We are a components maker with our own part-making and assembly lines, and we want a finished product for schools.
It is a small programmable humanoid robot that pupils aged 8 to 14 use on their desks.

1. Two legs, two arms with fixed hands, and a turning head: 17 powered axes in all.
2. It plays stored movements: walking, bowing, kicking, waving above the shoulder and dancing, with one-legged poses of a few seconds.
3. An arm swings through 90 degrees within half a second, and holds 0.1 kg hung on the outstretched hand.
4. Pupils also pose it by hand with the drives off. The joints must give way, and the robot must know the pose afterwards.
5. It survives 20 N on an outstretched hand, a 10 N poke at any cover, and toppling over on a desk.
6. A joint that is held fast must not burn out.
7. It stands on a shelf 400 mm high, 300 mm wide and 130 mm deep, and weighs 2 kg at most.
8. Rechargeable 7.4 V supply, with 30 minutes of walking per charge. It takes our 12 V adaptor (3.5 x 1.3 mm plug) and micro-USB leads with a 10.6 x 8.5 mm overmould. One switch cuts all drives.
9. Three places on the chest for exchangeable sensor modules, fitted without tools and one way only. Two modules are supplied: lamp, presence and humidity; trimmer, touch and sound.
10. Indoor use at 10 to 35 °C.
11. A school technician can replace any failed joint drive with a screwdriver.
12. 10,000 robots a year. Parts and assembly should cost no more than €160 a robot. Tooling is paid for separately, if the volume earns it back.

**Design reasoning**

**What a desk and a pupil's hand ask of the joints**

I plan for 1.8 kg, of which a leg is about 0.36 kg and an arm 0.15 kg. The hand load sets the shoulder, and one-legged poses set the hip.

- Shoulder: 0.1 kg x 9.81 x 0.164 m, plus 0.15 kg x 9.81 x 0.07 m for the arm itself, is 0.26 N m.
- Elbow: 0.1 kg at 116 mm plus the forearm is 0.16 N m.
- Hip pitch, trunk level in a bow: 1.08 kg x 9.81 x 0.083 m over two legs is 0.44 N m each.
- Knee, on one leg in the usual crouch: 1.5 kg x 9.81 x 0.0195 m is 0.29 N m.
- Hip roll, on one leg: 1.44 kg x 9.81 x 0.035 m is 0.49 N m.
- The neck turns about a vertical axis and carries almost nothing.

**Spending 17 axes, and other choices**

| Question | Chosen | Rejected | Why |
|---|---|---|---|
| Where the axes go | 5 per leg, 3 per arm, 1 neck | 6 per leg, 2 per arm, 1 neck | The sixth leg axis costs the elbows, which waving and dancing need. The robot must shuffle its feet to turn. |
| Hip and ankle | Two identical yokes back to back, axes 42 mm apart | Both axes through one point | Crossing axes need a special double housing. The shelf has height to spare. |
| Reduction | Spur gears | Worm | A worm locks, so pupils couldn't pose the robot. |
| Structure | Aluminium plates screwed to the drives, covers outside | Load-bearing shells | The shoulder yoke sees about 90 MPa, more than twice what ABS stands. |
| Shoulder drive | Held at both ends, 41 mm apart | Held on its inner face | On one face, 20 N at the fingertip pries with some 300 N on each of two 2 mm screws. |

**One drive, 17 times**

If half of €160 goes to the drives, each may cost €4.70. That excludes coreless motors and individually cut gears. One servo for every axis makes 170,000 a year, enough to tool every part of it.

A brushed 16 mm motor gives 7 mN m at 2.2 A. Three stages of 12:52 and one of 10:33 make 268.5:1. At an assumed 68% efficiency the output is 7 mN m x 268.5 x 0.68 = 1.28 N m, and 21,000 rpm / 268.5 is 469 deg/s. I rate it at 1.27 N m peak, 460 deg/s, and a third of the peak, 0.42 N m, for lasting load. Driven backwards, about 2 - 1/0.68 = 53% of the work gets through, so the joint yields to a hand.

A potentiometer on the output shaft knows the angle at once after switching on. Stops in the case allow 105 degrees each way.

The case measures 40 x 20 x 41 mm without the small blocks on its flanks. Its output shaft runs in a 6 x 12 x 3 and a 4 x 10 x 4 ball bearing, 16 mm apart. Leg, shoulder roll and elbow joints also get an idler disc on the far side. Neck and shoulder pitch hang on the horn alone. With the arm spread, 20 N at the fingertip acts 191 mm beyond the outer bearing: 20 x 191 / 16 = 239 N on the inner bearing and 259 N on the outer, which bear about 270 and 295 N.

**Plates that use the drives as spacers**

Front and rear torso plates lie on the faces of the hip roll drives, 41 mm apart. A bracket and an outer plate tie each shoulder drive to both. The fingertip load then becomes 20 x 187 / 41 = 91 N at the bracket and 111 N at the outer plate. Thigh and upper arm plates step out by 2 mm from one drive's case to the next one's disc. Knee and ankle drives share two flat shin plates.

**Pieces and processes**

| Pieces | Material | Process | What it asks of the shape |
|---|---|---|---|
| Servo case, three sections | PA6-GF30 | Injection moulding | Draft; lips that locate the sections |
| Gears | 42CrMo4 | Metal injection moulding; bores reamed or journals ground; hardened | Pinions can rise straight from their wheels, with no run-out for a hob |
| Horn, idler | 6061-T6 | Turned, tapped, anodised | Round forms from bar |
| Yokes (2 mm), limb plates (1.5 mm) | 5052-H32 | Stamped | One yoke for all ten places |
| Torso and neck plates | 5052-H32 | Pierced and blanked | Flat, but for four drawn collars in the rear plate |
| Shoulder bracket and plate | 5052-H32 | Blanked, bent on a brake | Drawn collars for threads |
| Shells, caps, hands, soles, neck, shin guard | ABS | Injection moulding | Draft; many notches lean 3 degrees, so the mould halves can shut there |
| Visor, sensor panels | PC | Injection moulding | As the shells |
| Toe bumper; sole pad | NBR | Pressed; die cut | Glued on |
| Boards | FR4 | Placed and reflowed | Sensors soldered afterwards |

Motors, potentiometers, 48 ball bearings, connectors, battery, loudspeaker and screws are bought.

**Leads that cross moving joints**

Ten three-wire branches leave the main board. Eight feed two servos each: 2 x 2.2 A = 4.4 A, under the plugs' 5 A. Leads hop from servo to servo under the covers on the idler side. Each arm's lead is sheathed between a tie on the rear plate and a clamp in the shoulder cap, with a loop for the swing.

All joints at lasting torque draw 17 x 0.73 = 12.4 A. The pack gives 20 A, its plug carries 15 A, and the controller keeps the total below that.

**Sensor places**

Magnetic connectors hold the modules in shallow bays. Two ribs, 6 mm off centre, stop a module from seating upside down.

**Order of assembly and service**

1. Build the servos, all alike but for the idler, in the upturned gear cover.
2. Build legs and arms with their covers.
3. Set the hip roll drives and the arms on the front plate, then add the rear plate, neck drive and legs.
4. Fit the chest. Hold the main board 30 mm back, plug in its ten leads, and screw it through its spacers to the shoulder brackets.
5. Close back and head, then fit battery, door and modules.

**Check against the brief**

1. 17 axes: met.
2. Movements: the shoulder lifts 160 degrees sideways. Walking, and turning without a leg yaw axis, are to be tested. On one leg the hip roll needs 0.49 N m, and in a level bow each hip pitch needs 0.44, over their lasting 0.42 but well under their peak. Such poses must stay short; motor heat is to be tested.
3. Arm: met. 0.26 N m is under 0.42. At about four fifths of free speed, 90 degrees takes some 0.25 s, which leaves as much of the half second for starting and stopping.
4. Posing by hand: reading the pose is met; the force at the hand is to be tested.
5. 20 N: missed with the arm level, raised or at its stop, otherwise to be tested. Pressed down on a level arm that the drive holds, 20 N puts 20 x 164 / 8.25 = 398 N on the shoulder roll drive's output gear; with the thrust of its 20 degree teeth, the outer bearing there sees some 310 N and bears 295. With the arm spread level, the shoulder pitch bearings have only about 8% in reserve once the arm's own weight is added; with the arm raised higher, the force on the output gear can add to their load. At the worst angle, about 55 degrees above level, 20 N fore or aft at the fingertip puts 20 x 134 / 8.25 = 325 N on that gear, and 171 + 0.76 x 325 = 418 N on the outer bearing, which bears 295. With the drives off, the same push across an arm that has swung to its stop puts 20 x 134 / 6.5 = 412 N on the stop, and 20 x 121 / 16 + 0.69 x 412 = 436 N on the inner bearing, which bears 270. The drive needs two stronger bearings, to be sized for these cases; they may thicken all 17. Poke and toppling: to be tested. I expect the thigh cover's knee corner to give 1.4 mm at 10 N.
6. Held joint: to be tested. The board limits current to 2.2 A, then 1.2 A after half a second, and lets go at 70 °C; this needs firmware.
7. Size: met. Height is 346 mm in the crouch and 354 mm with straight legs, width about 265 mm, depth 118 mm, on a shelf of 400 x 300 x 130 mm. Mass: met at 1.8 kg, with 2 kg allowed.
8. Supply: 7.4 V, both sockets and the switch are met: the charge socket is 3.5 x 1.3 mm, and the USB window of 11.5 x 9.2 mm passes the 10.6 x 8.5 mm overmould. 2.2 Ah / 3 A is 44 minutes for the 30 asked; the 3 A is to be tested.
9. Sensor places and modules: met, with three ribbed bays and two modules that carry the six functions you list.
10. Temperature: to be tested. The sound regulator may reach 110 °C of its 125 at full output in 45 °C air inside the back.
11. Service: met. A screwdriver does for all 17 drives. At the back, long screws through plain spacers, soldered to the main board, hold the shoulder brackets; hexagonal standoffs would need a 4 mm spanner. The sole pads have holes under the foot screws, as a closed pad would be lost with every foot drive.
12. Cost: not costed. The single servo, brushed motor, moulded gears and common yoke serve it. Before release, part prices and assembly times must be summed against the €160, and all moulds and dies against 10,000 robots a year; whether the volume earns them back isn't shown yet.

Three more trade-offs remain open until you answer on them. There are no brakes, so the robot sags when switched off. The switch is on the back. Short stretches of lead show at the hips and behind the shoulders.

The model below still has the weaker bearings. I won't release the drive until stronger ones are settled.

design.py (build123d, millimetres) builds the pieces and their assembly, and ends with product, the parts list, where each made piece names the folder of its shop programs. Its other words: bodies: what moves as one, the first standing still; joins: how the copies of a body hold; joints: a tree, each at 0 in the pose drawn; stops: copies that meet at the end of a range; couples: gears, screws, belts and cables; cables: drawn only; order: each copy with the way it comes from, and how far; show: about six seconds of the product at work; yearly: how many are made in a year; spec: the ratings, loads, sizes and flows of such a product; drives: what moves each axis; tools: tool points with their payload; balances: it walks, flies, swims or balances. Part 1 of 3:

FILE: design.py
"""Classroom humanoid with 17 bus servos: stamped aluminium skeleton under moulded ABS shells."""
from collections import defaultdict
from functools import cache
from itertools import groupby
from math import acos, cos, degrees, pi, radians, sin, tan

from build123d import *


# ---- Skeleton. The robot's left side (side = 1) lies at +x; it faces -y.
LEG_X = 28
ANKLE_ROLL_Z = 14
YOKE_REACH = 21  # from a yoke's axis to the back of its web
THIGH = SHIN = 52
UPPER_ARM = 48
SHOULDER_X, SHOULDER_Z = 56, 259  # face of the pitch horn
NECK_Z = 281.5  # face of the neck horn
THIGH_LEAN, SHIN_LEAN = 22, 24
ARM_SPREAD = {1: 23, -1: 21}
ELBOW_BEND = {1: 6, -1: 8}
CALF_ANGLE = 38  # the ankle servo's tail rises behind the shin
ANKLE_Y = SHIN * sin(radians(SHIN_LEAN)) - THIGH * sin(radians(THIGH_LEAN))
HIP_ROLL_Z = ANKLE_ROLL_Z + 4 * YOKE_REACH + THIGH * cos(radians(THIGH_LEAN)) + SHIN * cos(radians(SHIN_LEAN))

# ---- Servo: the shaft is z, the horn is at +z, the tail at +x.
NOSE, TAIL, CASE_W, CASE_R, CASE_WALL, CASE_POST = -10, 30, 20, 2.5, 1.1, 3.4
FACE, SEATS = 20.5, {1: 18.5, -1: -18}  # mounting faces, and the lowered seats under horn and idler
DISC_D, DISC_BACK, DISC_FACE, DISC_CIRCLE = 18, 19, 22.5, 14
DISC_HOLES = [(DISC_CIRCLE / 2 * cos(radians(a)), DISC_CIRCLE / 2 * sin(radians(a))) for a in range(45, 360, 90)]
MOUNT_Y = 7.7
CASE_PEGS = [(14, MOUNT_Y), (14, -MOUNT_Y)]
CASE_MOUNTS = [(22.5, MOUNT_Y), (22.5, -MOUNT_Y)]
CASE_SCREWS = [(x, y) for x in (NOSE + CASE_R, TAIL - CASE_R) for y in (7.5, -7.5)]
CASE_SCREW_Z = -17
POST_R, GEAR_POST_R = 2, 2.7  # the screw posts' inner corners; in the gear cover they stand clear of the output wheel
CASE_FILLET = 0.4  # inside, between the walls and the deck or roof
DECK = (3.5, 4.8)
DRIVER_Z, DRIVER_T = -14.6, 0.8  # driver board
LIP_T, LIP_H, LIP_PLAY = 1.2, 1.2, 0.03  # the lips that locate the three sections on each other
CASE_PAD = (0, 0, 7, CASE_W + 1.6, 0.6)  # the raised block on each flank, as high as CASE_PAD_TOP
CASE_PAD_TOP = -4
FINE, COARSE = (0.3, 12, 52), (0.5, 10, 33)  # module, pinion, wheel; three fine stages and a coarse one, all greased, give 268.5:1
SHIFT, BACKLASH = 0.4, 0.03
PIN_X = COARSE[0] * sum(COARSE[1:]) / 2  # first and third gear
MOTOR_X = PIN_X + FINE[0] * sum(FINE[1:]) / 2  # the second gear runs above the motor's pinion
FIRST_Z, SECOND_Z, THIRD_Z = (5.1, 6.1, 7.8), (6.5, 7.6, 10.1), (7.9, 9.9, 14.4)  # wheel's underside, its top, pinion's top
OUTPUT_Z, END_PLAY = (10.2, 14.2), 0.1
MAIN_BEARING, LOWER_BEARING, IDLER_BEARING = (6, 12, 3), (4, 10, 4), (4, 7, 2.5)  # MR126, MR104ZZ and MR74ZZ
BEARING_Z, LOWER_Z, PRESS = 14.5, -2, 0.02
HUB_Z, HUB_D, LOWER_TOP = BEARING_Z + MAIN_BEARING[2], 7.4, LOWER_Z + LOWER_BEARING[2]
SHAFT_D, SHAFT_FILLET = 5, 0.5  # the output shaft between its bearings
PIN_D, PIN_PLAY = 2, 0.03  # the gears' bores are too small to grind, and are reamed before hardening
PIN_L, SHORT_PIN_L = 16, 12
PIN_Z = HUB_Z - PIN_L
LUG_ANGLE, STOP_ANGLE = 10, 105  # half the width of the output gear's lug, and its travel each way
TRACK_R, TRACK_Z = 7.65, LOWER_TOP + 0.3  # the lug runs in a track that is sunk into the deck, so that the deck backs both stops
LUG_R, LUG_END, STOP_X, STOP_TOP = (5, 7.3), TRACK_Z + 0.3, 6.5, 7.4
SPLINE = (25, 5.9, 5.4)  # 25T servo spline: teeth, tip and root diameter
SPLINE_TOP, CENTRE_THREAD, CENTRE_DRILL = 21.1, 5.6, 6.4
HORN_RECESS_D, HORN_RECESS_Z, HORN_MOUTH = 6.5, 21.3, 6.1
SPIGOT_D, SPIGOT_H, SPIGOT_HOLE = 7.9, 0.7, 8  # the horn's pilot, and the hole for it in each link
INDEX_D, INDEX_DEPTH = 1.5, 2  # a hole in each disc's rim marks zero, and takes the jig's pin that squares the disc with its link
IDLER_BORE, IDLER_SEAT = 6, IDLER_BEARING[1] - PRESS / 2
IDLER_PEG_D, IDLER_PEG_END = IDLER_BEARING[0] - 0.05, -DISC_BACK - IDLER_BEARING[2] - 0.1  # moulded to size; the bearing slides on it
IDLER_FLOAT = SPIGOT_H + 0.2  # pushed in on its peg, the idler lets a yoke pass over the pilot with 0.2 to spare
IDLER_PEG_ROOT = IDLER_FLOAT - DISC_BACK
MOTOR_D, MOTOR_L = 16, 17
MOTOR_TAGS = [(MOTOR_X - 2, 6.7), (MOTOR_X - 2, -6.7)]
MOTOR_KEY, MOTOR_KEY_D = (MOTOR_X + 5.5, 0), 2  # a peg of the deck enters this hole in the motor's face, and clocks its tags within 0.15
TAG_D, TAG_HOLE = 0.9, 1.4  # the pointed leads of motor and potentiometer, and their holes in the driver board
POT_D, POT_H, POT_Z, POT_LEGS = 12, 5, LOWER_Z - 1, [(-5.9, y) for y in (2.5, 0, -2.5)]
KEY_D, KEY_FLAT, KEY_END, KEY_GRIP = 3, 1, POT_Z - 3.2, 0.03  # the D end of the output shaft, which the potentiometer's rotor grips
SOCKET_X, SOCKET_PITCH = 19.7, 5.2  # two bus sockets side by side
SOCKET, PIN_PITCH = (4.9, 9.9, 5.9), 2.5  # three-pin shrouded header of 2.5 mm pitch
PLUG, PLUG_Z, PLUG_EARS = (3.8, 8.2, 7.6), 1.2, (9.6, 1)  # it stands 2.9 out of its socket, and is gripped by two ears above the plate
DRIVER_INSET, DRIVER_END_INSET = 1.5, 2.6

# ---- Sheet parts
SHEET, BEND_R = 1.5, 1.5
YOKE_T, YOKE_R = 2, 2.5  # the bend clears the foot servo's tail at full roll
YOKE_FACE = DISC_FACE + YOKE_T
COLLAR_H = 0.8  # drawn collars lengthen the threads in sheet
LINK_W, PLATE_W = 20, 20.6  # of a yoke, and of the plates that lie on a servo
CLEAR_M2, WIDE_M2, SUNK_M2, TAPPED_M2, PILOT = 2.2, 2.6, 3.8, 2, 1.6
PEG_HOLE = 6  # clears the idler peg of a servo that has no idler
COVER_PEGS, CAP_PEGS = [(-9, 7), (-9, -7)], [(8.8, 7), (8.8, -7)]
SNAP_X, SNAP_Y, SNAP_W, SNAP_T, SNAP_BARB, SNAP_TIP = 12.5, 5, 2.6, 1, 0.5, 1.4
CAP_MOUTH = 2 * (SNAP_Y + SNAP_BARB + 0.1)  # the lead, and the mould's slide, come in here
SNAP_WINDOWS = [(SNAP_X, side * (SNAP_Y - 0.9), SNAP_W + 0.8, 2, 0.3) for side in (1, -1)]
JOGGLE_X, JOGGLE_ANGLE = 29, 30
PLATE_START = 10.8
PLUG_WINDOW = (SOCKET_X, 0, 11.4, SOCKET[1] + 0.3, 0.75)
FOREARM_END, FOREARM_PEGS = 51, [(46, 6), (46, -6)]
FOREARM_SCREWS, BOSS_WINDOW = [(36, 0), (69, 7)], 10
SHIN_PLATE = [(PLATE_START, -PLATE_W / 2, 3), (23.2, -PLATE_W / 2, 3), (38, -30, 3), (45.5, -27, 3), (53.5, -15, 3), (41.8, -5, 4), (41.8, 11.5, 2),
              (27, PLATE_W / 2, 0), (PLATE_START, PLATE_W / 2, 3)]
SHIN_SCREW, SHIN_PEG, GUARD_PEGS = CASE_MOUNTS[0], (39.3, -26), [(39, 8), (39, 2.8)]
KNEE_PORT = 1  # the knee's plug takes the far socket, where the thigh plate of a folded knee can't reach it
BRACKET_X = SHOULDER_X - DISC_FACE - FACE  # the shoulder servo's inner face
BRACKET_Z = (228, NECK_Z - DISC_FACE + FACE)
BRACKET_FLANGE_X, BRACKET_SIDE_TOP, BRACKET_TAB_W = 26, 271, 24
FRAME_SCREWS = [(21, 236), (21, 266)]  # x, z
STAY_X = SHOULDER_X - DISC_FACE + FACE  # the shoulder plate stays the servo's outer face against both torso plates
STAY_Y, STAY_SPLAY, STAY_TIP_X = 12.6, 20, 27  # half its web, the angle of its legs, the end of their flanges
STAY_Z, STAY_RISE = (230, SHOULDER_Z - PLATE_START, 256.5), (6, 15)  # lower edge, top of web, top of flanges; where along a leg its edge rises
STAY_SCREWS = [(30.5, 233.5), (30.5, 253)]  # x, z
SHOULDER_GAP = 0.7  # the shells stand clear of the shoulder servo and its plate
TIE_W, TIE_T, TIE_HEAD, TIE_WEB = 2.5, 1, (5, 4.7, 3.6), 4.4  # cable ties, each round a web of the rear plate
ARM_TIE, LEG_TIE = (35, 261), (40.3, 227)  # x, z
TIE_SLOTS = [(ARM_TIE[0], ARM_TIE[1] + k * (TIE_WEB / 2 + 1), TIE_W + 1, 2, 0.75) for k in (1, -1)] + [(LEG_TIE[0] - TIE_WEB / 2 - 1, LEG_TIE[1], 2, TIE_W + 1, 0.75)]
CORE_D, SHEATH_T = 1.15, 1.8  # AWG 22 cores of the bus leads, FEP insulated, and the flat sheath of the arm leads
NECK_PLATE_SCREWS = [(21, 6), (21, -6)]  # x, y
NECK_PLATE = [(26, -13, 3), (26, 12, 3), (11, 17, 3), (11, 28, 3)]  # right half
FRONT_PLATE = [(15, 188, 3), (15, 204.3, 2), (39, 204.3, 2), (39, 224, 3), (35, 229, 3), (35, 266, 3), (46, 270.5, 3), (46, 277.5, 3), (28, 277.5, 2), (22, 272, 2)]
REAR_PLATE = [(15, 197, 3), *FRONT_PLATE[1:3], (39, 220, 1), *((LEG_TIE[0] + TIE_WEB / 2, LEG_TIE[1] + z, 1.5) for z in (-4, 4)), (39.3, 234, 1),
              (39.3, 278.5, 3), (11.5, 278.5, 3), (11.5, 222, 3)]
FRONT_WINDOW = (0, 221, 26, 20, 4)
CHEST_SCREWS = [(42.5, 274), (10, 193)]  # x, z
BACK_SCREWS = [(36, 275), (10, 201)]

# ---- Shells
WALL, THIN_WALL, DRAFT, RIB_DRAFT = 1.8, 1.6, 1, 0.6
BOSS_D, WELL_D, WELL_TUBE, WELL_FLOOR, PILOT_DEPTH = 4.2, 4.4, 7, 1.5, 5.2  # for 2 mm thread-forming screws
POST_D, PEG_L, PEG_SLIP = 3.4, 1.3, 2.1
LEAD_NOTCH, GROOVE_SLOPE = 5, 50
SHUT_OFF, ROOT_R = 3, 0.8  # the lean of notches in which the mould's halves meet, and the radius of inside corners
LAP_H, LAP_PLAY = 1.2, 0.12  # at each seam the inner half of the rear shell's wall laps into a rebate of the front shell

TORSO_FRONT = [(37, 181.5), (49, 191), (52.5, 222), (53.5, 286)]  # x, z; right half
TORSO_BLEND = 7
CHEST_Y = -39
CHEST_SIDE = [(-27, 181), (CHEST_Y, 191), (CHEST_Y, 264), (-34, 276), (-24, 286)]  # y, z
CHEST_CHEEK = ((36, CHEST_Y, 264), (1, -1.25, -0.05))  # a point and the normal of the slanted flank
COLLAR_FRONT = [(-33, 292), (-20, 263), (20, 263), (33, 292)]
COLLAR_FLOOR = ((0, -37.5, 263), (0, 1, -0.8))
BROW, BROW_Y = (0, 268.5, 37, 18, 3), -38
EYES, EYE = [(10.5, 269.5), (-10.5, 269.5)], (7, 8.5)
PORT_Z = [251, 228, 205]
BAY, BAY_Y = (54.1, 18.1, 3.5), -37  # at its floor a bay stands 0.2 off the module all round
BAY_KEYS, BAY_KEY, BAY_KEY_H = [(6, 8.5), (6, -8.5)], (2, 3, 0.5), 1.2  # ribs that let a module seat one way only
PORT, PORT_PITCH = (27, 5), 4
PORT_PINS = [(k * PORT_PITCH, 0) for k in (-1, 0, 1)]
PORT_BOARD, PORT_BOARD_Y = (0, 236.5, 30, 76, 2), -31.5
PORT_SCREWS = [(0, 239.5), (0, 216.5)]
PCB = 1.6
SHOULDER_BACK = [(-54, 14), (-43, 30), (43, 30), (54, 14)]  # x, y
PACK_FRONT, PACK_Y, PACK_BLEND = [(42.5, 182.5), (45, 285)], 50, 4
BATTERY, BATTERY_Z, BATTERY_FLOOR = (68, 37, 19), 208.5, 29  # two 18650 cells in a sleeve
DOOR = [(37, 188, 3), (37, 203, 1), (40.3, 205.5, 2), (40.3, 211.5, 2), (37, 214, 1), (37, 247, 3)]  # x, z; right half
DOOR_SCREWS = [(37.4, BATTERY_Z), (-37.4, BATTERY_Z)]
PLUG_HATCH = (-33, 33, 226, 245.5, 2)  # under the door: room for a finger on each side of the battery's plug
STANDOFF = 16
MAIN_BOARD = [(40.3, 231, 1), (40.3, 269, 2), (29.5, 269, 2), (29.5, 279, 2)]  # x, z; right half
MAIN_Y = FACE + SHEET + STANDOFF
MAIN_SOCKETS = {"thigh": (36.8, 237, 0), "ankle": (31.6, 237, 0), "arm": (26.4, 237, 0), "torso": (14, 237, 0), "middle": (5.3, 234.5, 90)}  # x, z, turn; on each side
SERVICE_GAP = 30  # every lead is long enough to be plugged in with the main board held this far back
PORT_INLET = (0, 222.3, 90)  # x, z, turn
BATTERY_SOCKET, BATTERY_KEY = (0, 251), [(-7.6, -2.6, 2.5), (7.6, -2.6), (7.6, 2.6), (-7.6, 2.6, 2.5)]  # XT30 (2+2), its mouth downward
BATTERY_PINS, THERMISTOR_PINS = [(-5, -2.5), (0, -2.5)], [(4, -2.5), (6, -2.5)]  # minus at the rounded end, then plus
SPEAKER_AT, SPEAKER_D, SPEAKER_SOCKET = (0, 263), 28, (26, 240)  # its plug goes in through the hatch
SWITCH_AT, LAMP_AT, USB_AT, CHARGE_AT = (-22, 274.5), (22, 274.5), (29, 255), (29, 264.5)
SWITCH_PINS, LAMP_PINS, CHARGE_PINS = [(-4.7, 0), (0, 0), (4.7, 0)], [(-1, 0), (1, 0)], [(-2.4, 0), (2.4, 0), (0, -2.6)]
USB_LEGS, USB_PINS = [(-3.6, 0), (3.6, 0)], [(0.65 * (2 - k), 0.2 - k % 2) for k in range(5)]
USB_WINDOW = (11.5, 9.2, 2)  # passes the 10.6 x 8.5 overmould of a micro-USB plug
ARM_LEAD_SLOT = (52.2, ARM_TIE[1], 17.5, 9.4, 2.7)  # open to the seam

MODULE, MODULE_T = (53, 17, 3), 8
MODULE_PARTING = 2.5  # a panel is widest, and is gated, just clear of its bay
MODULE_BOARD, MODULE_BOARD_Z, MODULE_PCB = (49.4, 13.4, 1.5), 1.5, 1
UPPER_SITES, LOWER_SITES = (-15, 1, 16), (-16, 1, 17)
MODULE_KEY, MODULE_LENS, MODULE_MIC, MODULE_TRIMMER, MODULE_LAMP = (12, 9), 12, 9.7, 7, 4
KEY_LAMP_AT, KEY_LAMP_D = (9.6, -3.9), 2
LEG_D, LEG_HOLE, LEG_TAIL = 0.6, 0.9, 0.5  # sensors and magnetic connectors are soldered through their boards after the reflow
TWO_LEGS, THREE_LEGS = [(0, 1.27), (0, -1.27)], [(0, 2.54), (0, 0), (0, -2.54)]
EDGE_LEGS = [(x, -3.9) for x in (-2.54, 0, 2.54)]  # beside the plug under the board, where the iron reaches them
UPPER_LEGS, LOWER_LEGS = (TWO_LEGS, EDGE_LEGS, EDGE_LEGS), (THREE_LEGS, EDGE_LEGS, TWO_LEGS)
SENSOR_ARCH = (4, 0.9)  # a sensor stands on two feet over the plug's solder joints

HEAD_Z = 314  # the face's foremost point
HEAD_FRONT = [(0, 287), (15, 288.5), (24, 297), (28, 316), (23.5, 335), (13.5, 344), (0, 346)]
HEAD_ROWS = [(0, 1), (0.24, 0.985), (0.47, 0.94), (0.67, 0.85), (0.82, 0.71), (0.92, 0.53), (0.98, 0.31), (1, 0.08)]  # share of depth, of size
FACE_DEPTH, SKULL_DEPTH = 30, 28
VISOR = [(-17.5, 312, 13), (17.5, 312, 13), (19, 352, 0), (-19, 352, 0)]
BEZEL_W, BEZEL_H = 3, 0.6  # the raised band round the visor
MOUTH_Z, MOUTH_W, MOUTH_R, MOUTH_DEPTH = 304.5, 18, 1, 0.7  # a round-bottomed groove
CHEEK_VENT, CHEEK_VENT_L = (26, 303, 10, 2.2, 1), 5
CHIN_ARCH = [(-13.5, 280, 0), (13.5, 280, 0), (13, 297, 9), (-13, 297, 9)]
HEAD_SCREWS, VISOR_SCREW = [(9.5, 300.3), (-9.5, 300.3)], (0, 335)
NECK_D, NECK_TOP, EAR_T, EAR_DROP = 24, 304, 4, 4.2

CAP_R, CAP_H, CAP_WALL = 11.3, 5.5, 2
CAP_SWEEP_X = 7  # up to here a cap's rim is open, so that the lead can swing with the joint
CAP_SCREWS = [hole for hole in DISC_HOLES if hole[0] > 0]  # an open cap is carried here, and the lead runs between them over the axis
CAP_STUD_D, CAP_GUIDE_D, CAP_SEAT, SCREW_HEAD_H = 2.6, 6, CAP_H - 0.5, 1.6
COVER_Z = YOKE_FACE + CAP_H  # outer face of the limb covers, from the limb's middle
UPPER_ARM_COVER = [(12, -6, 4), (23, -13.5, 8), (60.5, -12.5, 12), (60.5, 12.5, 12), (31, 15, 6), (21.5, 21, 4), (12, 13, 3.5)]
BRIDGE_Y, BRIDGE_END, BRIDGE_SCREW = 11.6, 29.5, (21.5, 14.8)
FOREARM_FRONT = [(14.2, 16.5), (13.5, 2), (19.5, -12.7), (64, -16.5), (87, -11.5), (87, 5), (75, 18.5)]
FOREARM_SIDE = [(0, 26), (56, 26), (88, 19.5)]
FOREARM_BEVELS = [((40, 17, 17), (0, 9, 6.5)), ((80, 12, 14), (5, 6, 6)), ((76, -14, 17), (2.5, -7, 6))]
WRIST_X, WRIST_RIB_X, WRIST_RIB_T = 87, 78.5, 1.7
WRIST_SLOT_AT, WRIST_SLOT_ANGLE, WRIST_SLOT, WRIST_SLOT_L = (82.5, 10), 42, (5.5, 2.1, 0.6), 16
FOREARM_LAP = (50, 0, 46, 50)  # the stretch of both flanks along which the shells lap
FOREARM_SEAM, WRIST_DASH, SEAM_DEPTH = (61, 20, 1.4, 16), (22.5, -2.2, 1.8, 9, 0.8), 0.4  # across the outer flank, and across the face above the wrist
WRIST_Y, WRIST_W, WRIST_PLAY = (-8, 3.6), 26, 0.05
GATE_PAD = (3.6, 1.4)  # a flat over the wrist's notch, where the forearm shells are gated
WRIST_STEP, WRIST_LUG = 0.2, (3, 2)  # the wrist's end lies in the forearm's rib; two lugs stand between the rib and the end wall
LUG_X, WRIST_END = WRIST_X - THIN_WALL - 0.4, WRIST_RIB_X - 2
HAND_WALL, HAND_BLEND, HAND_TAPER = 2, 2.2, 3  # the wall is also the palm's rim
KNUCKLE, FINGER_BEND, FINGER_L, FINGER_T, FINGER_PITCH, FINGER_GROOVE = (102.5, 2.8), 53, 24.5, 10, 5.5, (1.6, 0.5)
PALM_TURN, PALM_BLEND, PALM_BROW, CROOK_R = 15, 1, 0.6, 1.5  # the palm faces a little forward

THIGH_SIDE = [(13.5, 12.5), (20, 17.5), (47, 24), (69, 16.5)]
THIGH_REAR, THIGH_CHEEK, THIGH_BLEND = -10.8, 23.85, 4
THIGH_FRONT = [(11, -COVER_Z - 0.6), (50, -COVER_Z - 0.6), (69, -27), (69, 19), (40, THIGH_CHEEK), (11, THIGH_CHEEK)]
THIGH_BEVELS = [((44, 24, -23), (0, 1, -0.9)), ((44, 24, 18.5), (0, 1, 1)), ((12.3, THIGH_REAR, 0), (-1, tan(radians(SHUT_OFF)), 0))]
THIGH_SCOOP, SCOOP_BLEND = [(-30, -35), (39, -20.5), (39, 15.5), (-30, 30)], 14  # a shallow dish with a round lower end
SCOOP_FLOOR = ((20, 15.3, 0), (0.2, -1, 0))
THIGH_NOTCH = [(0, -26), (19.5, -20.5, 2), (19.5, 15.5, 2), (0, 21)]
KNEE_CUT = [(95, 12.4, 0), (47, 13.8, 10), (38, 4, 6), (28, -12, 0), (95, -12, 0)]
CHEEK_CUT = [(JOGGLE_X - 3, -12), (60, -12), (60, 11), (JOGGLE_X - 1, 11, 2)]  # the inner cheek ends before the plate steps out
THIGH_SCREW, THIGH_RIB_X, THIGH_TAB = CASE_MOUNTS[0], (25.4, 27.2), (19.5, 5.2)  # the outer screw, the rib, and the free corner of the tab on it
KNEE_LINE, KNEE_LINE_DEPTH = (5, 1.5, 2.2, 24, 1), 0.5  # a shallow groove below the ridge
SHIN_COVER = [(-12.2, -12.2, 12), (20, -12.5, 8), (39.3, -33, 4), (49, -22.7, 4), (45.7, -13.3, 3), (39.7, -4, 3), (39.7, 12.2, 4), (-12.2, 12.2, 12)]
SHIN_COVER_Z, SHIN_RIM_Z, SHIN_SEAT_Z = 29.5, 24.4, 24.3
GUARD = [(16, 10.2, 0), (23, 10.2, 10), (48, 14.3, 30), (60, 13.5, 12), (66, 4, 0), (67.5, 5, 0), (61, 15.2, 13.8), (47.9, 16.1, 31.8), (22.9, 12, 8), (16, 12, 0)]
GUARD_SEAM, GUARD_NOTCHES, GUARD_NOTCH = (43.5, 15.8, 1, 1.8), (21, 55), (5, 2.5)

FOOT_OFFSET = 8  # the foot's middle lies outside the leg's
FOOT_PLAN = [(29, -68), (35, -61), (35, 35), (27, 44)]  # right half
FOOT_SEAM, FOOT_BLEND, SOLE_LEAN, PAD_T = 12, 3, 24, 1
FOOT_SIDE = [(-68, 16), (-33, 27.5), (30, 24.5), (44, 15.5)]
FOOT_FLANK = ((35, 0, 15.5), (4, 0, 3))
FOOT_OPENING = (0, 0, 51, 54, 3)
FOOT_DIP = [(-28, 32, 0), (-22, 18.5, 3), (15, 18.5, 3), (30, 32, 0)]
FOOT_SCREWS = [(18, -44), (18, 32)]
CHEEK_T = 3
FOOT_GUIDE, FOOT_GUIDE_W = (27.3, 22.3), 6  # a fork that grips the foot's lead outside the servo's tail; a rib of the cover shuts it
FOOT_GUIDE_Z = (ANKLE_ROLL_Z - 2, ANKLE_ROLL_Z + 2.2)
TOE_BUMPER, TOE_Y = [(28, 0, 0), (22.5, 7, 2)], -60
SOLE_PAD = [(28.5, TOE_Y + 0.5, 3), (28.5, 37, 7)]

FRONT, SIDE, TOP = Plane.XZ, Plane.YZ, Plane.XY
BACK = Plane((0, 0, 0), (-1, 0, 0), (0, 1, 0))
CUT, KEEP = Mode.SUBTRACT, Mode.INTERSECT


# ---------------------------------------------------------------- sketches and features
def both(half):
    """A right half and its mirror image, as one outline or one pattern."""
    return list(half) + [(-p[0], *p[1:]) for p in reversed(half) if p[0]]


def moved(points, place):
    return [tuple((place * Pos(p[0], p[1])).position)[:2] + tuple(p[2:]) for p in points]


def corners(x, y, w, h, r=0):
    return [(x + i * w / 2, y + j * h / 2, r) for i, j in ((-1, -1), (1, -1), (1, 1), (-1, 1))]


def anticlockwise(points):
    area = sum(a[0] * b[1] - b[0] * a[1] for a, b in zip(points, points[1:] + points[:1]))
    return points if area > 0 else points[::-1]


def outline(points, inset=0):
    """A sketch through the corners (x, y, radius), set in by inset."""
    points, ends = anticlockwise(list(points)), []
    for before, p, after in zip(points[-1:] + points[:-1], points, points[1:] + points[:1]):
        u, v = (Vector(p[:2]) - Vector(before[:2])).normalized(), (Vector(after[:2]) - Vector(p[:2])).normalized()
        corner = Vector(p[:2]) + Vector(-u.Y - v.Y, u.X + v.X) * (inset / (1 + u.dot(v)))
        radius = max(p[2] - inset * (1 if u.cross(v).Z > 0 else -1), 0) if p[2:] and p[2] else 0
        run = radius * tan(radians(u.get_angle(v)) / 2)
        ends.append((corner - u * run, corner + v * run, u))
    with BuildSketch() as sketch:
        with BuildLine():
            for (a, b, u), (following, _, _) in zip(ends, ends[1:] + ends[:1]):
                if (b - a).length > 1e-6:
                    TangentArc(a, b, tangent=u)
                if (following - b).length > 1e-6:
                    Line(b, following)
        make_face()
    return sketch.sketch


def oblong(x, y, w, h, r=0, inset=0):
    return outline(corners(x, y, w, h, r), inset)


def span(x0, x1, y0, y1, r=0):
    return oblong((x0 + x1) / 2, (y0 + y1) / 2, x1 - x0, y1 - y0, r)


def circles(d, points=((0, 0),)):
    with BuildSketch() as sketch:
        with Locations(*points):
            Circle(d / 2)
    return sketch.sketch


def pad(sketch, start, end, draft=0, on=TOP, mode=Mode.ADD):
    """Extrudes a sketch from one level of a view to another; it narrows on the way by the draft."""
    solids = []
    for face in sketch.faces():
        face = face if face.normal_at().Z > 0 else -face
        solid = extrude(face, abs(end - start), taper=draft, mode=Mode.PRIVATE)
        solids.append(on.offset(start) * (solid if end > start else solid.mirror(TOP)))
    add(solids, mode=mode)


def turned(profile, at=(0, 0), mode=Mode.ADD):
    """Revolves a profile (radius, z) about an upright axis."""
    add(Pos(*at) * revolve(FRONT * outline(profile), Axis.Z, mode=Mode.PRIVATE), mode=mode)


def pegs(d, points, start, end):
    """Upright pegs with a lead-in."""
    shoulder = end - 0.3 * (1 if end > start else -1)
    for point in points:
        turned([(0, start), (d / 2, start), (d / 2, shoulder), (d / 2 - 0.3, end), (0, end)], point)


def flanks(points, view, draft=None):
    """The planes that stand on a convex line in a view. With a draft the line is closed, and they lean in toward the viewer."""
    points, planes = anticlockwise(list(points)), []
    for a, b in zip(points, points[1:] + points[:draft is not None]):
        out = Vector(b[1] - a[1], a[0] - b[0]).normalized() + Vector(0, 0, tan(radians(draft or 0)))
        planes.append(Plane(view.from_local_coords(a[:2]), z_dir=view.from_local_coords(out) - view.origin))
    return planes


def bevels(*facets, pair=False):
    """Planes from a point and a normal; with pair, their mirror images too."""
    return [Plane((s * p[0], *p[1:]), z_dir=(s * n[0], *n[1:])) for p, n in facets for s in (1, -1)[:1 + pair]]


def sculpted(planes, blend, inset=0):
    """The body behind all the planes with every edge blended, set in by inset."""
    with BuildPart() as body:
        Box(700, 700, 700)
        for plane in planes:
            pad(oblong(0, 0, 3000, 3000), -blend, 1500, on=plane, mode=CUT)
        offset(amount=blend - inset, kind=Kind.ARC)
    return body.part


def mirrored(piece, about):
    with BuildPart() as other:
        add(piece)
        mirror(about=about, mode=Mode.REPLACE)
    return other.part


# ---------------------------------------------------------------- servo
def case_outline():
    return span(NOSE, TAIL, -CASE_W / 2, CASE_W / 2, CASE_R)


def case_room(inset=CASE_WALL, end_inset=None, post_r=POST_R):
    """The corners of the case's inside, between its four screw posts."""
    a, b, post = (TAIL - NOSE) / 2 - inset, CASE_W / 2 - inset, CASE_POST
    end = (TAIL - NOSE) / 2 - (end_inset or inset)
    r = min(post_r, end - a + post - 0.7)
    half = [(a - post, -b, 0.6), (a - post, post - b, r), (end, post - b, 0.6), (end, b - post, 0.6), (a - post, b - post, r), (a - post, b, 0.6)]
    return moved(both(half), Pos((NOSE + TAIL) / 2, 0))


def lip_outlines():
    inset, length = CASE_WALL + LIP_PLAY + LIP_T / 2, CASE_W - 2 * (CASE_WALL + CASE_POST + LIP_PLAY)
    return [oblong(x, 0, LIP_T, length, 0.58) for x in (NOSE + inset, TAIL - inset)]


def lips(level, height=LIP_H):
    """They enter the next section between its screw posts."""
    with BuildPart() as pair:
        for sketch in lip_outlines():
            pad(sketch, level, level + height)
        chamfer(pair.edges().group_by(Axis.Z)[-1], 0.3)
    add(pair.part)


def pot_outline(play=0):
    """A notch in its rim takes a rib of the case."""
    with BuildSketch() as sketch:
        Circle(POT_D / 2 + play)
        with Locations((POT_D / 2, 0)):
            Rectangle(2.6 - 2 * play, CASE_WALL + 0.3 - 2 * play, mode=CUT)
    return sketch.sketch


def seat_bore(d, mouth, floor, at=(0, 0)):
    """A blind bore with a lead-in."""
    lead_in = 0.3 if floor > mouth else -0.3
    turned([(0, mouth), (d / 2 + 0.3, mouth), (d / 2, mouth + lead_in), (d / 2, floor), (0, floor)], at, CUT)


def case_end_skin(rim, way):
    with BuildPart() as skin:
        pad(case_outline(), rim, way * FACE, RIB_DRAFT)
        chamfer(skin.edges().group_by(Axis.Z)[-1 if way > 0 else 0], 0.4)
        pad(outline([(-15, -12), (3, -12), (10, -5, 6), (10, 5, 6), (3, 12), (-15, 12)]), way * (FACE + 0.2), SEATS[way], 3, mode=CUT)
        pegs(PEG_SLIP, CASE_PEGS, way * FACE, way * (FACE + PEG_L))
        if way < 0:
            for x, y in CASE_SCREWS:
                pad(oblong(x + (1.3 if x > 0 else -1.3), y + (1.3 if y > 0 else -1.3), 6.2, 6.2, 1.8), -FACE, CASE_SCREW_Z, DRAFT, mode=CUT)
            pad(circles(4.9), SEATS[way], IDLER_PEG_ROOT)
            pegs(IDLER_PEG_D, [(0, 0)], IDLER_PEG_ROOT, IDLER_PEG_END)
    return skin.part


def make_gear_cover():
    third, second = THIRD_Z[2] + END_PLAY, SECOND_Z[2] + END_PLAY
    with BuildPart() as room:
        pad(outline(case_room(post_r=GEAR_POST_R)), DECK[1], FACE - CASE_WALL, RIB_DRAFT)
        pad(span(-12, 11.6, -12, 12), HUB_Z, FACE, mode=CUT)
        fillet([edge for roof in room.faces().filter_by(Axis.Z).sort_by(Axis.Z)[1:] for edge in roof.edges() if abs(edge.center().X - 11.6) > 0.01], CASE_FILLET)
        pad(circles(MAIN_BEARING[1] + 2.3), HUB_Z, BEARING_Z, DRAFT, mode=CUT)
        pad(span(MAIN_BEARING[1] / 2 - 1, PIN_X + 2.4, -2.3, 2.3, 2.2), FACE, third, DRAFT, mode=CUT)
        bosses(PIN_D + 2.8, [(MOTOR_X, 0)], FACE, second)
        pad(oblong(MOTOR_X, 0, 1.2, CASE_W), FACE, second + 0.5, RIB_DRAFT, mode=CUT)  # ribs that brace the two pins' bosses
        pad(span(PIN_X, TAIL, -0.6, 0.6), FACE, third + 0.5, RIB_DRAFT, mode=CUT)
        for x, y in CASE_MOUNTS:
            pad(oblong(x + 1, y * 1.15, 8, 7, 0.8), FACE, 15, DRAFT, mode=CUT)
    with BuildPart() as cover:
        add(case_end_skin(DECK[1], 1))
        add(room.part, mode=CUT)
        seat_bore(MAIN_BEARING[1] - 2 * PRESS, BEARING_Z, HUB_Z)
        pad(circles(MAIN_BEARING[1] - 1.8), HUB_Z, FACE, mode=CUT)
        seat_bore(PIN_D - PRESS, third, HUB_Z, (PIN_X, 0))
        seat_bore(PIN_D - PRESS, second, SECOND_Z[0] + SHORT_PIN_L, (MOTOR_X, 0))
        pad(circles(PILOT, CASE_MOUNTS), 14, FACE, mode=CUT)
        pad(circles(1.28, CASE_SCREWS), DECK[1], 10, mode=CUT)
    return cover.part


def middle_case_skin():
    with BuildSketch() as collar:
        with Locations((MOTOR_X, 0)):
            Circle(3.8)
            Circle(2.7, mode=CUT)
        with Locations((MOTOR_X - 1.4, 0)):  # open toward the first gear
            Rectangle(4, 8, align=(Align.MAX, Align.CENTER), mode=CUT)
    edge = CASE_W / 2 - CASE_WALL - 0.1
    face_x = edge * tan(radians(STOP_ANGLE + LUG_ANGLE - 90))
    with BuildSketch() as track:
        Circle(TRACK_R)
        add(outline([(0, 0), (face_x, -edge), (TAIL, 0), (face_x, edge)]), mode=CUT)
    with BuildSketch() as stops:  # for the output gear's lug
        add(outline([(0, 0), (STOP_X, 0), (STOP_X, edge, 0.5), (face_x, edge)]))
        Circle(LOWER_BEARING[1] / 2 + 0.6, mode=CUT)
        add(circles(FINE[0] * FINE[2] + 1, [(PIN_X, 0)]), mode=CUT)
        mirror(about=FRONT)
    with BuildPart() as skin:
        pad(case_outline(), DRIVER_Z, DECK[1], RIB_DRAFT)
        pad(stops.sketch, DECK[1], STOP_TOP, RIB_DRAFT)
        pad(oblong(*CASE_PAD), DRIVER_Z, CASE_PAD_TOP, DRAFT)
        pad(collar.sketch, DECK[1], SECOND_Z[0] - END_PLAY)  # stands round the motor's pinion and carries the second gear
        pad(circles(4, [(PIN_X, 0)]), DECK[1], FIRST_Z[0] - END_PLAY)
        lips(DECK[1])
        seat_bore(PIN_D, FIRST_Z[0] - END_PLAY, PIN_Z - 0.2, (PIN_X, 0))
        pad(circles(LOWER_BEARING[1] + 0.8), DECK[1], TRACK_Z, DRAFT, mode=CUT)
        pad(track.sketch, DECK[1], TRACK_Z, RIB_DRAFT, mode=CUT)
        seat_bore(LOWER_BEARING[1] - 2 * PRESS, TRACK_Z, LOWER_Z)
    return skin.part


def make_middle_case():
    with BuildPart() as room:
        pad(outline(case_room()), DRIVER_Z, DECK[0], RIB_DRAFT)
        pad(span(-12, STOP_X, -12, 12), DECK[0], TRACK_Z - CASE_WALL, RIB_DRAFT, mode=CUT)  # the floor of the lug's track
        fillet([edge for roof in room.faces().filter_by(Axis.Z).sort_by(Axis.Z)[1:] for edge in roof.edges() if abs(edge.center().X - STOP_X) > 0.1], CASE_FILLET)
        for rib in (span(NOSE, PIN_X - 2, -0.62, 0.62), oblong(0, 0, 1.24, CASE_W)):  # they brace the bearing's cup and guide the potentiometer
            pad(rib, DECK[0], POT_Z - 2, RIB_DRAFT, mode=CUT)
        pad(pot_outline(0.1), POT_Z - 2, POT_Z)
        bosses(LOWER_BEARING[1] + 2.8, [(0, 0)], DECK[0], POT_Z)
        pad(span(5, PIN_X + 1.55, -2, 2, 0.8), DECK[0], PIN_Z - 1.1, RIB_DRAFT, mode=CUT)
    with BuildPart() as case:
        add(middle_case_skin())
        add(room.part, mode=CUT)
        pad(circles(5, [(MOTOR_X, 0)]), *DECK, mode=CUT)
        pegs(MOTOR_KEY_D - 0.1, [MOTOR_KEY], DECK[0], DECK[0] - 1)
        pad(circles(LOWER_BEARING[1] - 1.8), POT_Z, LOWER_Z, mode=CUT)
        pad(circles(2.2, CASE_SCREWS), DRIVER_Z, DECK[1], RIB_DRAFT, mode=CUT)
    return case.part


def make_bottom_cover():
    with BuildPart() as room:
        pad(outline(case_room(CASE_WALL + 0.1), 0.5), DRIVER_Z, CASE_WALL - FACE, RIB_DRAFT)
        pad(span(NOSE + DRIVER_END_INSET + 0.4, TAIL - DRIVER_END_INSET - 0.4, -12, 12), DRIVER_Z, -FACE, RIB_DRAFT, mode=KEEP)
        pad(span(-12, 11.3, -12, 12), SEATS[-1] + CASE_WALL, -FACE, mode=CUT)
        for x, y in CASE_MOUNTS:  # these bosses also bear on the driver board
            pad(oblong(x + 1.5, y * 1.15, 7, 7, 2), -FACE, DRIVER_Z, DRAFT, mode=CUT)
    with BuildPart() as cover:
        add(case_end_skin(DRIVER_Z, -1))
        add(room.part, mode=CUT)
        lips(DRIVER_Z, DECK[0] - MOTOR_L - 0.1 - DRIVER_Z)
        pad(oblong(SOCKET_X, 0, SOCKET_PITCH + SOCKET[0] + 0.4, SOCKET[1] + 0.4, 0.5), -FACE, DRIVER_Z, mode=CUT)
        pad(circles(PILOT, CASE_MOUNTS), -FACE, DRIVER_Z, mode=CUT)
        pad(circles(1.9, CASE_SCREWS), CASE_SCREW_Z, DRIVER_Z, mode=CUT)
        pad(circles(1.6), DRIVER_Z, -FACE, mode=CUT)
    return cover.part


@cache
def teeth(module, count, shift):
    """Involute teeth of 20 degrees with round roots, the first on +x."""
    pitch, angle = module * count / 2, radians(20)
    base, root, tip = pitch * cos(angle), pitch + module * (shift - 1.25), pitch + module * (shift + 0.95)
    half = (module * (pi / 2 + 2 * shift * tan(angle)) - BACKLASH / 2) / (2 * pitch) + tan(angle) - angle
    foot = root + 0.27 * module
    start = max(base, foot)

    def point(r, tooth, flank):
        roll = acos(min(base / r, 1))
        turn = 2 * pi * tooth / count + flank * (half - tan(roll) + roll)
        return r * cos(turn), r * sin(turn)

    with BuildSketch() as gear:
        with BuildLine():
            for k in range(count):
                for flank in (-1, 1):
                    ThreePointArc(*(point(r, k, flank) for r in (start, (start + tip) / 2, tip)))
                    if foot < start:
                        Line(point(foot, k, flank), point(start, k, flank))
                Line(point(tip, k, -1), point(tip, k, 1))
                ThreePointArc(point(foot, k, 1), point(root, k + 0.5, 0), point(foot, k + 1, -1))
        make_face()
    return gear.sketch


def wheel(stage):
    return teeth(stage[0], stage[2], -SHIFT)


def pinion(stage):
    return teeth(stage[0], stage[1], SHIFT)


def spline_corners(play=0):
    """The tooth on +x is left out, so that the horn goes on in one position only."""
    count, tip, root = SPLINE
    return [((d - play) / 2 * cos(pi * k / count), (d - play) / 2 * sin(pi * k / count)) for k, d in enumerate((tip, root) * count) if k]


def key_outline(inset=0):
    with BuildSketch() as sketch:
        Circle(KEY_D / 2 - inset)
        with Locations((KEY_FLAT - inset, 0)):
            Rectangle(KEY_D, KEY_D, align=(Align.MIN, Align.CENTER), mode=CUT)
    return sketch.sketch


def compound_gear(driving, levels):
    with BuildPart() as gear:
        pad(wheel(FINE), levels[0], levels[1])
        pad(pinion(driving), levels[1], levels[2])
        pad(circles(PIN_D + PIN_PLAY), levels[0], levels[2], mode=CUT)
    return gear.part


def make_first_gear():
    return compound_gear(FINE, FIRST_Z)


def make_second_gear():
    return compound_gear(FINE, SECOND_Z)


def make_third_gear():
    return compound_gear(COARSE, THIRD_Z)


def make_output_gear():
    shaft, upper, lower, tip = SHAFT_D / 2, MAIN_BEARING[0] / 2, LOWER_BEARING[0] / 2, SPLINE[1] / 2
    shoulder, journal_end = LOWER_TOP + END_PLAY, LOWER_Z - 0.3
    with BuildPart() as gear:
        pad(key_outline(), journal_end, KEY_END)
        chamfer(gear.edges().group_by(Axis.Z)[0], 0.4)
        turned([(0, journal_end), (lower - 0.3, journal_end), (lower, LOWER_Z), (lower, shoulder), (shaft, shoulder), (shaft, OUTPUT_Z[0], SHAFT_FILLET),
                (HUB_D / 2, OUTPUT_Z[0]), (HUB_D / 2, BEARING_Z), (upper, BEARING_Z), (upper, HUB_Z - 0.1), (0, HUB_Z - 0.1)])
        pad(wheel(COARSE), *OUTPUT_Z)
        pad(outline(spline_corners(0.04)), HUB_Z - 0.1, SPLINE_TOP)
        turned([(tip - 0.4, SPLINE_TOP), (tip + 0.2, SPLINE_TOP), (tip + 0.2, SPLINE_TOP - 0.6)], mode=CUT)
        flank = [(-r, r * tan(radians(LUG_ANGLE))) for r in LUG_R]
        flank.insert(0, (0, flank[0][1]))
        pad(outline(flank + [(x, -y) for x, y in reversed(flank)]), OUTPUT_Z[0], LUG_END)  # the lug: a rib between wheel and shaft
        thread, drill = SPLINE_TOP - CENTRE_THREAD, SPLINE_TOP - CENTRE_DRILL
        turned([(0, SPLINE_TOP), (1.25, SPLINE_TOP), (1.25, thread), (1.025, thread), (1.025, drill), (0, drill - 0.6)], mode=CUT)
    return gear.part


def disc_rim(way):
    r = DISC_D / 2
    return [(x, way * z) for x, z in ((r - 0.3, DISC_BACK), (r, DISC_BACK + 0.3), (r, DISC_FACE - 0.4), (r - 0.4, DISC_FACE))]


def disc_holes(way):
    pad(circles(TAPPED_M2, DISC_HOLES), way * DISC_BACK, way * DISC_FACE, mode=CUT)
    r, tip = INDEX_D / 2, DISC_D / 2 - INDEX_DEPTH
    drill = outline([(tip, 0), (tip + 0.6 * r, r), (DISC_D, r), (DISC_D, 0)])
    add(Pos(0, 0, way * (DISC_BACK + DISC_FACE) / 2) * revolve(drill, Axis.X, mode=Mode.PRIVATE), mode=CUT)


def make_horn():
    r, top = SPIGOT_D / 2, DISC_FACE + SPIGOT_H
    with BuildPart() as horn:
        turned([(0, HUB_Z + HORN_MOUTH / 2), (HORN_MOUTH / 2, HUB_Z), (HUB_D / 2, HUB_Z), (HUB_D / 2, DISC_BACK), *disc_rim(1), (r, DISC_FACE), (r, top - 0.3), (r - 0.3, top), (0, top)])
        pad(circles(HORN_RECESS_D), HORN_RECESS_Z, top, mode=CUT)
        pad(outline(spline_corners()), HUB_Z, DISC_FACE, mode=CUT)
        disc_holes(1)
    return horn.part


def make_idler():
    r, floor = IDLER_SEAT / 2, -DISC_BACK - IDLER_BEARING[2]
    with BuildPart() as idler:
        turned([(IDLER_BORE / 2, -DISC_FACE), (IDLER_BORE / 2, floor), (r, floor), (r, -DISC_BACK - 0.3), (r + 0.3, -DISC_BACK), *disc_rim(-1)])
        disc_holes(-1)
    return idler.part


def make_servo_board():
    with BuildPart() as board:
        pad(outline(case_room(DRIVER_INSET, DRIVER_END_INSET)), 0, DRIVER_T)
        pad(circles(TAG_HOLE, MOTOR_TAGS + POT_LEGS), 0, DRIVER_T, mode=CUT)
    return board.part


def tags(points, root):
    """Pointed leads, with shoulders on which the driver board seats."""
    pegs(TAG_D, points, root, DRIVER_Z - 0.8)
    pad(circles(TAG_HOLE + 0.4, points), DRIVER_Z + DRIVER_T, DRIVER_Z + DRIVER_T + 0.5)


def make_motor():
    r, rear = MOTOR_D / 2, DECK[0] - MOTOR_L
    with BuildPart() as motor:
        turned([(0, rear), (r, rear, 0.5), (r, DECK[0], 0.8), (2.48, DECK[0]), (2.48, DECK[1] - 0.1), (0.78, DECK[1] - 0.1), (0.78, rear + 1), (0, rear + 1)], (MOTOR_X, 0))
        pad(circles(MOTOR_KEY_D, [MOTOR_KEY]), DECK[0], DECK[0] - 1.5, mode=CUT)
        tags(MOTOR_TAGS, rear)
    return motor.part


def make_motor_pinion():
    with BuildPart() as shaft:
        pad(circles(1.5), DECK[0] - MOTOR_L + 1.1, FIRST_Z[0])
        pad(pinion(FINE), FIRST_Z[0] - 0.3, FIRST_Z[1] + 0.1)
    return shaft.part


def make_potentiometer():
    base = POT_Z - POT_H
    with BuildPart() as pot:
        pad(pot_outline(), base, POT_Z)
        chamfer(pot.edges().group_by(Axis.Z)[-1], 0.3)
        pad(circles(5.06), base + 1, POT_Z, mode=CUT)
        pad(span(-7, -4, -3.6, 3.6), base, base + 1.5)
        tags(POT_LEGS, base)
    return pot.part


def make_pot_shaft():
    with BuildPart() as shaft:
        pad(circles(5), POT_Z - POT_H + 1.1, POT_Z - 0.2)
        pad(key_outline(KEY_GRIP), POT_Z - POT_H, POT_Z, mode=CUT)
    return shaft.part


def bearing_ring(size, outer):
    bore, outside, width = size
    pitch = (bore + outside) / 4
    r0, r1 = (pitch + 0.03, outside / 2) if outer else (bore / 2, pitch - 0.03)
    with BuildPart() as ring:
        turned([(r0, 0), (r1, 0), (r1, width), (r0, width)])
    return ring.part


def make_main_bearing_outer():
    return bearing_ring(MAIN_BEARING, True)


def make_main_bearing_inner():
    return bearing_ring(MAIN_BEARING, False)


def make_lower_bearing_outer():
    return bearing_ring(LOWER_BEARING, True)


def make_lower_bearing_inner():
    return bearing_ring(LOWER_BEARING, False)


def make_idler_bearing_outer():
    return bearing_ring(IDLER_BEARING, True)

def make_idler_bearing_inner():
    return bearing_ring(IDLER_BEARING, False)


def plug_outline(inset=0):
    """Two bevelled corners key the plug."""
    a, b = PLUG[0] / 2, PLUG[1] / 2
    return outline([(-a, -b), (a - 1, -b), (a, 1 - b), (a, b - 1), (a - 1, b), (-a, b)], inset)


def make_bus_socket():
    with BuildPart() as socket:
        add(block(oblong(0, 0, *SOCKET[:2]), SOCKET[2]))
        pad(plug_outline(PRESS), PLUG_Z, SOCKET[2], mode=CUT)
    return socket.part


def make_bus_plug():
    back = PLUG_Z + PLUG[2]
    with BuildPart() as plug:
        pad(plug_outline(), PLUG_Z, back)
        pad(oblong(0, 0, PLUG[0], PLUG_EARS[0], 0.5), back, back - PLUG_EARS[1])
    return plug.part


# ---------------------------------------------------------------- skeleton; a link lies along x, its joint axis is z
ANKLE_SERVO = Pos(SHIN, 0) * Rot(0, 0, -90 - CALF_ANGLE)  # in the shin, whose front is +y
HIP_SERVOS = [Pos(side * LEG_X, HIP_ROLL_Z) * Rot(0, 0, 90) for side in (1, -1)]  # in a torso plate
OUTER_R = BEND_R + SHEET


def servo_seat(place, start, end, on=TOP):
    """Holes for a servo's two pegs and two screws, and the window for its plugs."""
    pad(circles(CLEAR_M2, moved(CASE_PEGS + CASE_MOUNTS, place)), start, end, on=on, mode=CUT)
    pad(outline(moved(corners(*PLUG_WINDOW), place)), start, end, on=on, mode=CUT)


def make_yoke():
    r, inner = LINK_W / 2, YOKE_REACH - YOKE_T
    half = [(YOKE_REACH, YOKE_FACE, YOKE_R + YOKE_T), (-r - 1, YOKE_FACE), (-r - 1, DISC_FACE), (inner, DISC_FACE, YOKE_R)]
    with BuildPart() as yoke:
        pad(outline(half + [(p[0], -p[1], *p[2:]) for p in reversed(half)]), -r - 1, r + 1, on=FRONT)
        pad(outline([(-r, -r, r), (30, -r), (30, r), (-r, r, r)]), -30, 30, mode=KEEP)
        pad(circles(CLEAR_M2, DISC_HOLES + CAP_PEGS), -30, 30, mode=CUT)
        pad(circles(SPIGOT_HOLE), 0, 30, mode=CUT)
        for window in SNAP_WINDOWS:
            pad(oblong(*window), -30, 30, mode=CUT)
        pad(circles(CLEAR_M2, DISC_HOLES), inner, YOKE_REACH, on=SIDE, mode=CUT)
        pad(circles(SPIGOT_HOLE), inner, YOKE_REACH, on=SIDE, mode=CUT)
    return yoke.part


def link_corners(end):
    r = PLATE_W / 2
    return [(PLATE_START, -r, 2), (end + r, -r, r), (end + r, r, r), (PLATE_START, r, 2)]


def joggled_plate(length, peg_holes=()):
    """Lies on one servo's case and steps out onto the next one's disc."""
    run, lag = (DISC_FACE - FACE) / tan(radians(JOGGLE_ANGLE)), SHEET * tan(radians(JOGGLE_ANGLE / 2))
    under = [(0, FACE), (JOGGLE_X, FACE, OUTER_R), (JOGGLE_X + run, DISC_FACE, BEND_R), (80, DISC_FACE)]
    over = [(80, DISC_FACE + SHEET), (JOGGLE_X + run - lag, DISC_FACE + SHEET, OUTER_R), (JOGGLE_X - lag, FACE + SHEET, BEND_R), (0, FACE + SHEET)]
    with BuildPart() as plate:
        pad(outline(under + over), -LINK_W, LINK_W, on=FRONT)
        pad(outline(link_corners(length)), 0, 30, mode=KEEP)
        servo_seat(Pos(), 0, 30)
        pad(circles(CLEAR_M2, moved([*DISC_HOLES, *peg_holes], Pos(length, 0))), 0, 30, mode=CUT)
        pad(circles(SPIGOT_HOLE, [(length, 0)]), 0, 30, mode=CUT)
    return plate.part


def make_thigh_plate():
    return joggled_plate(THIGH)


def make_upper_arm_plate():
    return joggled_plate(UPPER_ARM, COVER_PEGS)


def make_shin_plate():
    with BuildPart() as plate:
        pad(outline(SHIN_PLATE), 0, SHEET)
        servo_seat(Pos(), 0, SHEET)
        servo_seat(ANKLE_SERVO, 0, SHEET)
        pad(circles(CLEAR_M2, GUARD_PEGS + [SHIN_PEG]), 0, SHEET, mode=CUT)
    return plate.part


def make_forearm_plate():
    with BuildPart() as plate:
        pad(span(PLATE_START, FOREARM_END, -PLATE_W / 2, PLATE_W / 2, 2), 0, SHEET)
        servo_seat(Pos(), 0, SHEET)
        pad(circles(CLEAR_M2, FOREARM_PEGS), 0, SHEET, mode=CUT)
        pad(circles(BOSS_WINDOW, FOREARM_SCREWS[:1]), 0, SHEET, mode=CUT)
    return plate.part


def make_front_plate():
    with BuildPart() as plate:
        pad(outline(both(FRONT_PLATE)), 0, SHEET)
        for place in HIP_SERVOS:
            servo_seat(place, 0, SHEET)
        pad(circles(CLEAR_M2, both(FRAME_SCREWS + CHEST_SCREWS)), 0, SHEET, mode=CUT)
        pad(circles(WIDE_M2, both(STAY_SCREWS)), 0, SHEET, mode=CUT)
        pad(oblong(*FRONT_WINDOW), 0, SHEET, mode=CUT)
    return plate.part


def make_rear_plate():
    with BuildPart() as plate:
        pad(outline(both(REAR_PLATE)), 0, SHEET)
        for place in HIP_SERVOS:
            servo_seat(place, 0, SHEET)
        pad(circles(CLEAR_M2, both(FRAME_SCREWS)), 0, SHEET, mode=CUT)
        pad(circles(WIDE_M2, both(STAY_SCREWS)), 0, SHEET, mode=CUT)
        for slot in both(TIE_SLOTS):
            pad(oblong(*slot), 0, SHEET, mode=CUT)
        pad(circles(TAPPED_M2 + SHEET, both(BACK_SCREWS)), 0, -COLLAR_H)
        pad(circles(TAPPED_M2, both(BACK_SCREWS)), -COLLAR_H, SHEET, mode=CUT)
    return plate.part


def make_neck_plate():
    with BuildPart() as plate:
        pad(outline(both(NECK_PLATE)), 0, SHEET)
        pad(circles(CLEAR_M2, moved(CASE_PEGS + CASE_MOUNTS, Rot(0, 0, 90)) + both(NECK_PLATE_SCREWS)), 0, SHEET, mode=CUT)
        pad(circles(DISC_D + 1), 0, SHEET, mode=CUT)
    return plate.part


def make_shoulder_bracket():
    back, top, tip = BRACKET_X - SHEET, BRACKET_Z[1], BRACKET_FLANGE_X
    half = [(back, FACE, OUTER_R), (tip, FACE), (tip, FACE - SHEET), (BRACKET_X, FACE - SHEET, BEND_R)]
    tab = [(back, BRACKET_SIDE_TOP), (back, top, OUTER_R), (tip, top), (tip, top - SHEET), (BRACKET_X, top - SHEET, BEND_R), (BRACKET_X, BRACKET_SIDE_TOP)]
    with BuildPart() as bracket:
        pad(outline(half + [(p[0], -p[1], *p[2:]) for p in reversed(half)]), BRACKET_Z[0], BRACKET_SIDE_TOP)
        pad(outline(tab), -BRACKET_TAB_W / 2, BRACKET_TAB_W / 2, on=FRONT)
        fillet(bracket.edges().group_by(Axis.X)[-1].filter_by(lambda edge: edge.length < 2 * SHEET), 2)
        servo_seat(Pos(0, SHOULDER_Z) * Rot(0, 0, -90), back, BRACKET_X, SIDE)
        pad(circles(PEG_HOLE, [(0, SHOULDER_Z)]), back, BRACKET_X, on=SIDE, mode=CUT)
        for side in (1, -1):
            pad(circles(TAPPED_M2 + SHEET, FRAME_SCREWS), side * (FACE - SHEET), side * (FACE - SHEET - COLLAR_H), on=FRONT)
        pad(circles(TAPPED_M2 + SHEET, NECK_PLATE_SCREWS), top - SHEET, top - SHEET - COLLAR_H)
        pad(circles(TAPPED_M2, FRAME_SCREWS), -FACE, FACE, on=FRONT, mode=CUT)
        pad(circles(TAPPED_M2, NECK_PLATE_SCREWS), top - SHEET - COLLAR_H, top, mode=CUT)
    return bracket.part


def make_shoulder_plate():
    """With the bracket it holds the shoulder servo at both ends, so that the arm's moment is a pair of forces 41 apart."""
    (low, web_top, top), splay, outer = STAY_Z, radians(STAY_SPLAY), STAY_X + SHEET
    knee = STAY_X - (FACE - SHEET - STAY_Y) / tan(splay)
    inside = [(STAY_X, 0), (STAY_X, STAY_Y, BEND_R), (knee, FACE - SHEET, BEND_R), (STAY_TIP_X, FACE - SHEET)]
    outside = [(STAY_TIP_X, FACE), (knee + SHEET * tan(splay / 2), FACE, OUTER_R), (outer, STAY_Y + SHEET * tan(pi / 4 - splay / 2), OUTER_R), (outer, 0)]
    leg, seat = Plane((STAY_X, STAY_Y, 0), (-cos(splay), sin(splay), 0), (sin(splay), cos(splay), 0)), Pos(0, SHOULDER_Z) * Rot(0, 0, -90)
    with BuildPart() as plate:
        pad(outline(inside + outside), low, top)
        pad(outline([(-20, web_top), (STAY_RISE[0], web_top, 3), (STAY_RISE[1], top, 2), (40, top), (40, top + 5), (-20, top + 5)]), -20, 5, on=leg, mode=CUT)
        fillet(plate.edges().group_by(Axis.X)[0].filter_by(Axis.Y), 2)
        pad(circles(TAPPED_M2 + SHEET, STAY_SCREWS), SHEET - FACE, SHEET + COLLAR_H - FACE, on=FRONT)
        pad(circles(TAPPED_M2, STAY_SCREWS), 0, -FACE, on=FRONT, mode=CUT)
        mirror(about=FRONT)
        pad(circles(CLEAR_M2, moved(CASE_PEGS + CASE_MOUNTS, seat)), STAY_X, outer, on=SIDE, mode=CUT)
        with Locations(*(SIDE.offset(outer).location * Pos(*spot) for spot in moved(CASE_MOUNTS, seat))):
            CounterSinkHole(CLEAR_M2 / 2, SUNK_M2 / 2, SHEET, 90)
    return plate.part


# ---------------------------------------------------------------- torso; levels on the front view count toward -y
def wells(points, mouth, floor, on=TOP):
    """Sunk seats for screw heads."""
    pad(circles(WELL_D + 2 * abs(mouth - floor) * tan(radians(RIB_DRAFT)), points), mouth, floor, RIB_DRAFT, on, CUT)


def bosses(d, points, root, tip, on=TOP):
    """Leaves posts standing in a room, d across at their tips."""
    pad(circles(d + 2 * abs(root - tip) * tan(radians(RIB_DRAFT)), points), root, tip, RIB_DRAFT, on, CUT)


def groove(size, depth, facet, view):
    """A shallow groove with sloping sides, in the facet that a view shows as a line between two corners."""
    start, end = (view.from_local_coords(corner) for corner in facet)
    pad(oblong(*size), 0, -depth, GROOVE_SLOPE, Plane(start, end - start, view.z_dir.cross(end - start)), CUT)


def seam(body, view):
    """The outline of a front half at its seam."""
    return view.to_local_coords(body.faces().filter_by(view).sort_by(Axis(view.origin, view.z_dir))[0])


def lap(body, wall, view):
    """The rear shell's lip. body gives the front half, set in by any amount."""
    with BuildPart() as lip:
        pad(seam(body(wall / 2 + LAP_PLAY), view), 0, LAP_H, on=view)
        chamfer(lip.edges().group_by(Axis(view.origin, view.z_dir))[-1], 0.25)
        pad(seam(body(wall), view), 0, LAP_H, on=view, mode=CUT)
    return lip.part


def rebate(body, wall, view):
    """The room for that lip in the front shell."""
    with BuildPart() as room:
        pad(seam(body(wall / 2), view), 0, LAP_H + 0.2, on=view)
        pad(seam(body(wall + LAP_PLAY), view), 0, LAP_H + 0.2, on=view, mode=CUT)
    return room.part
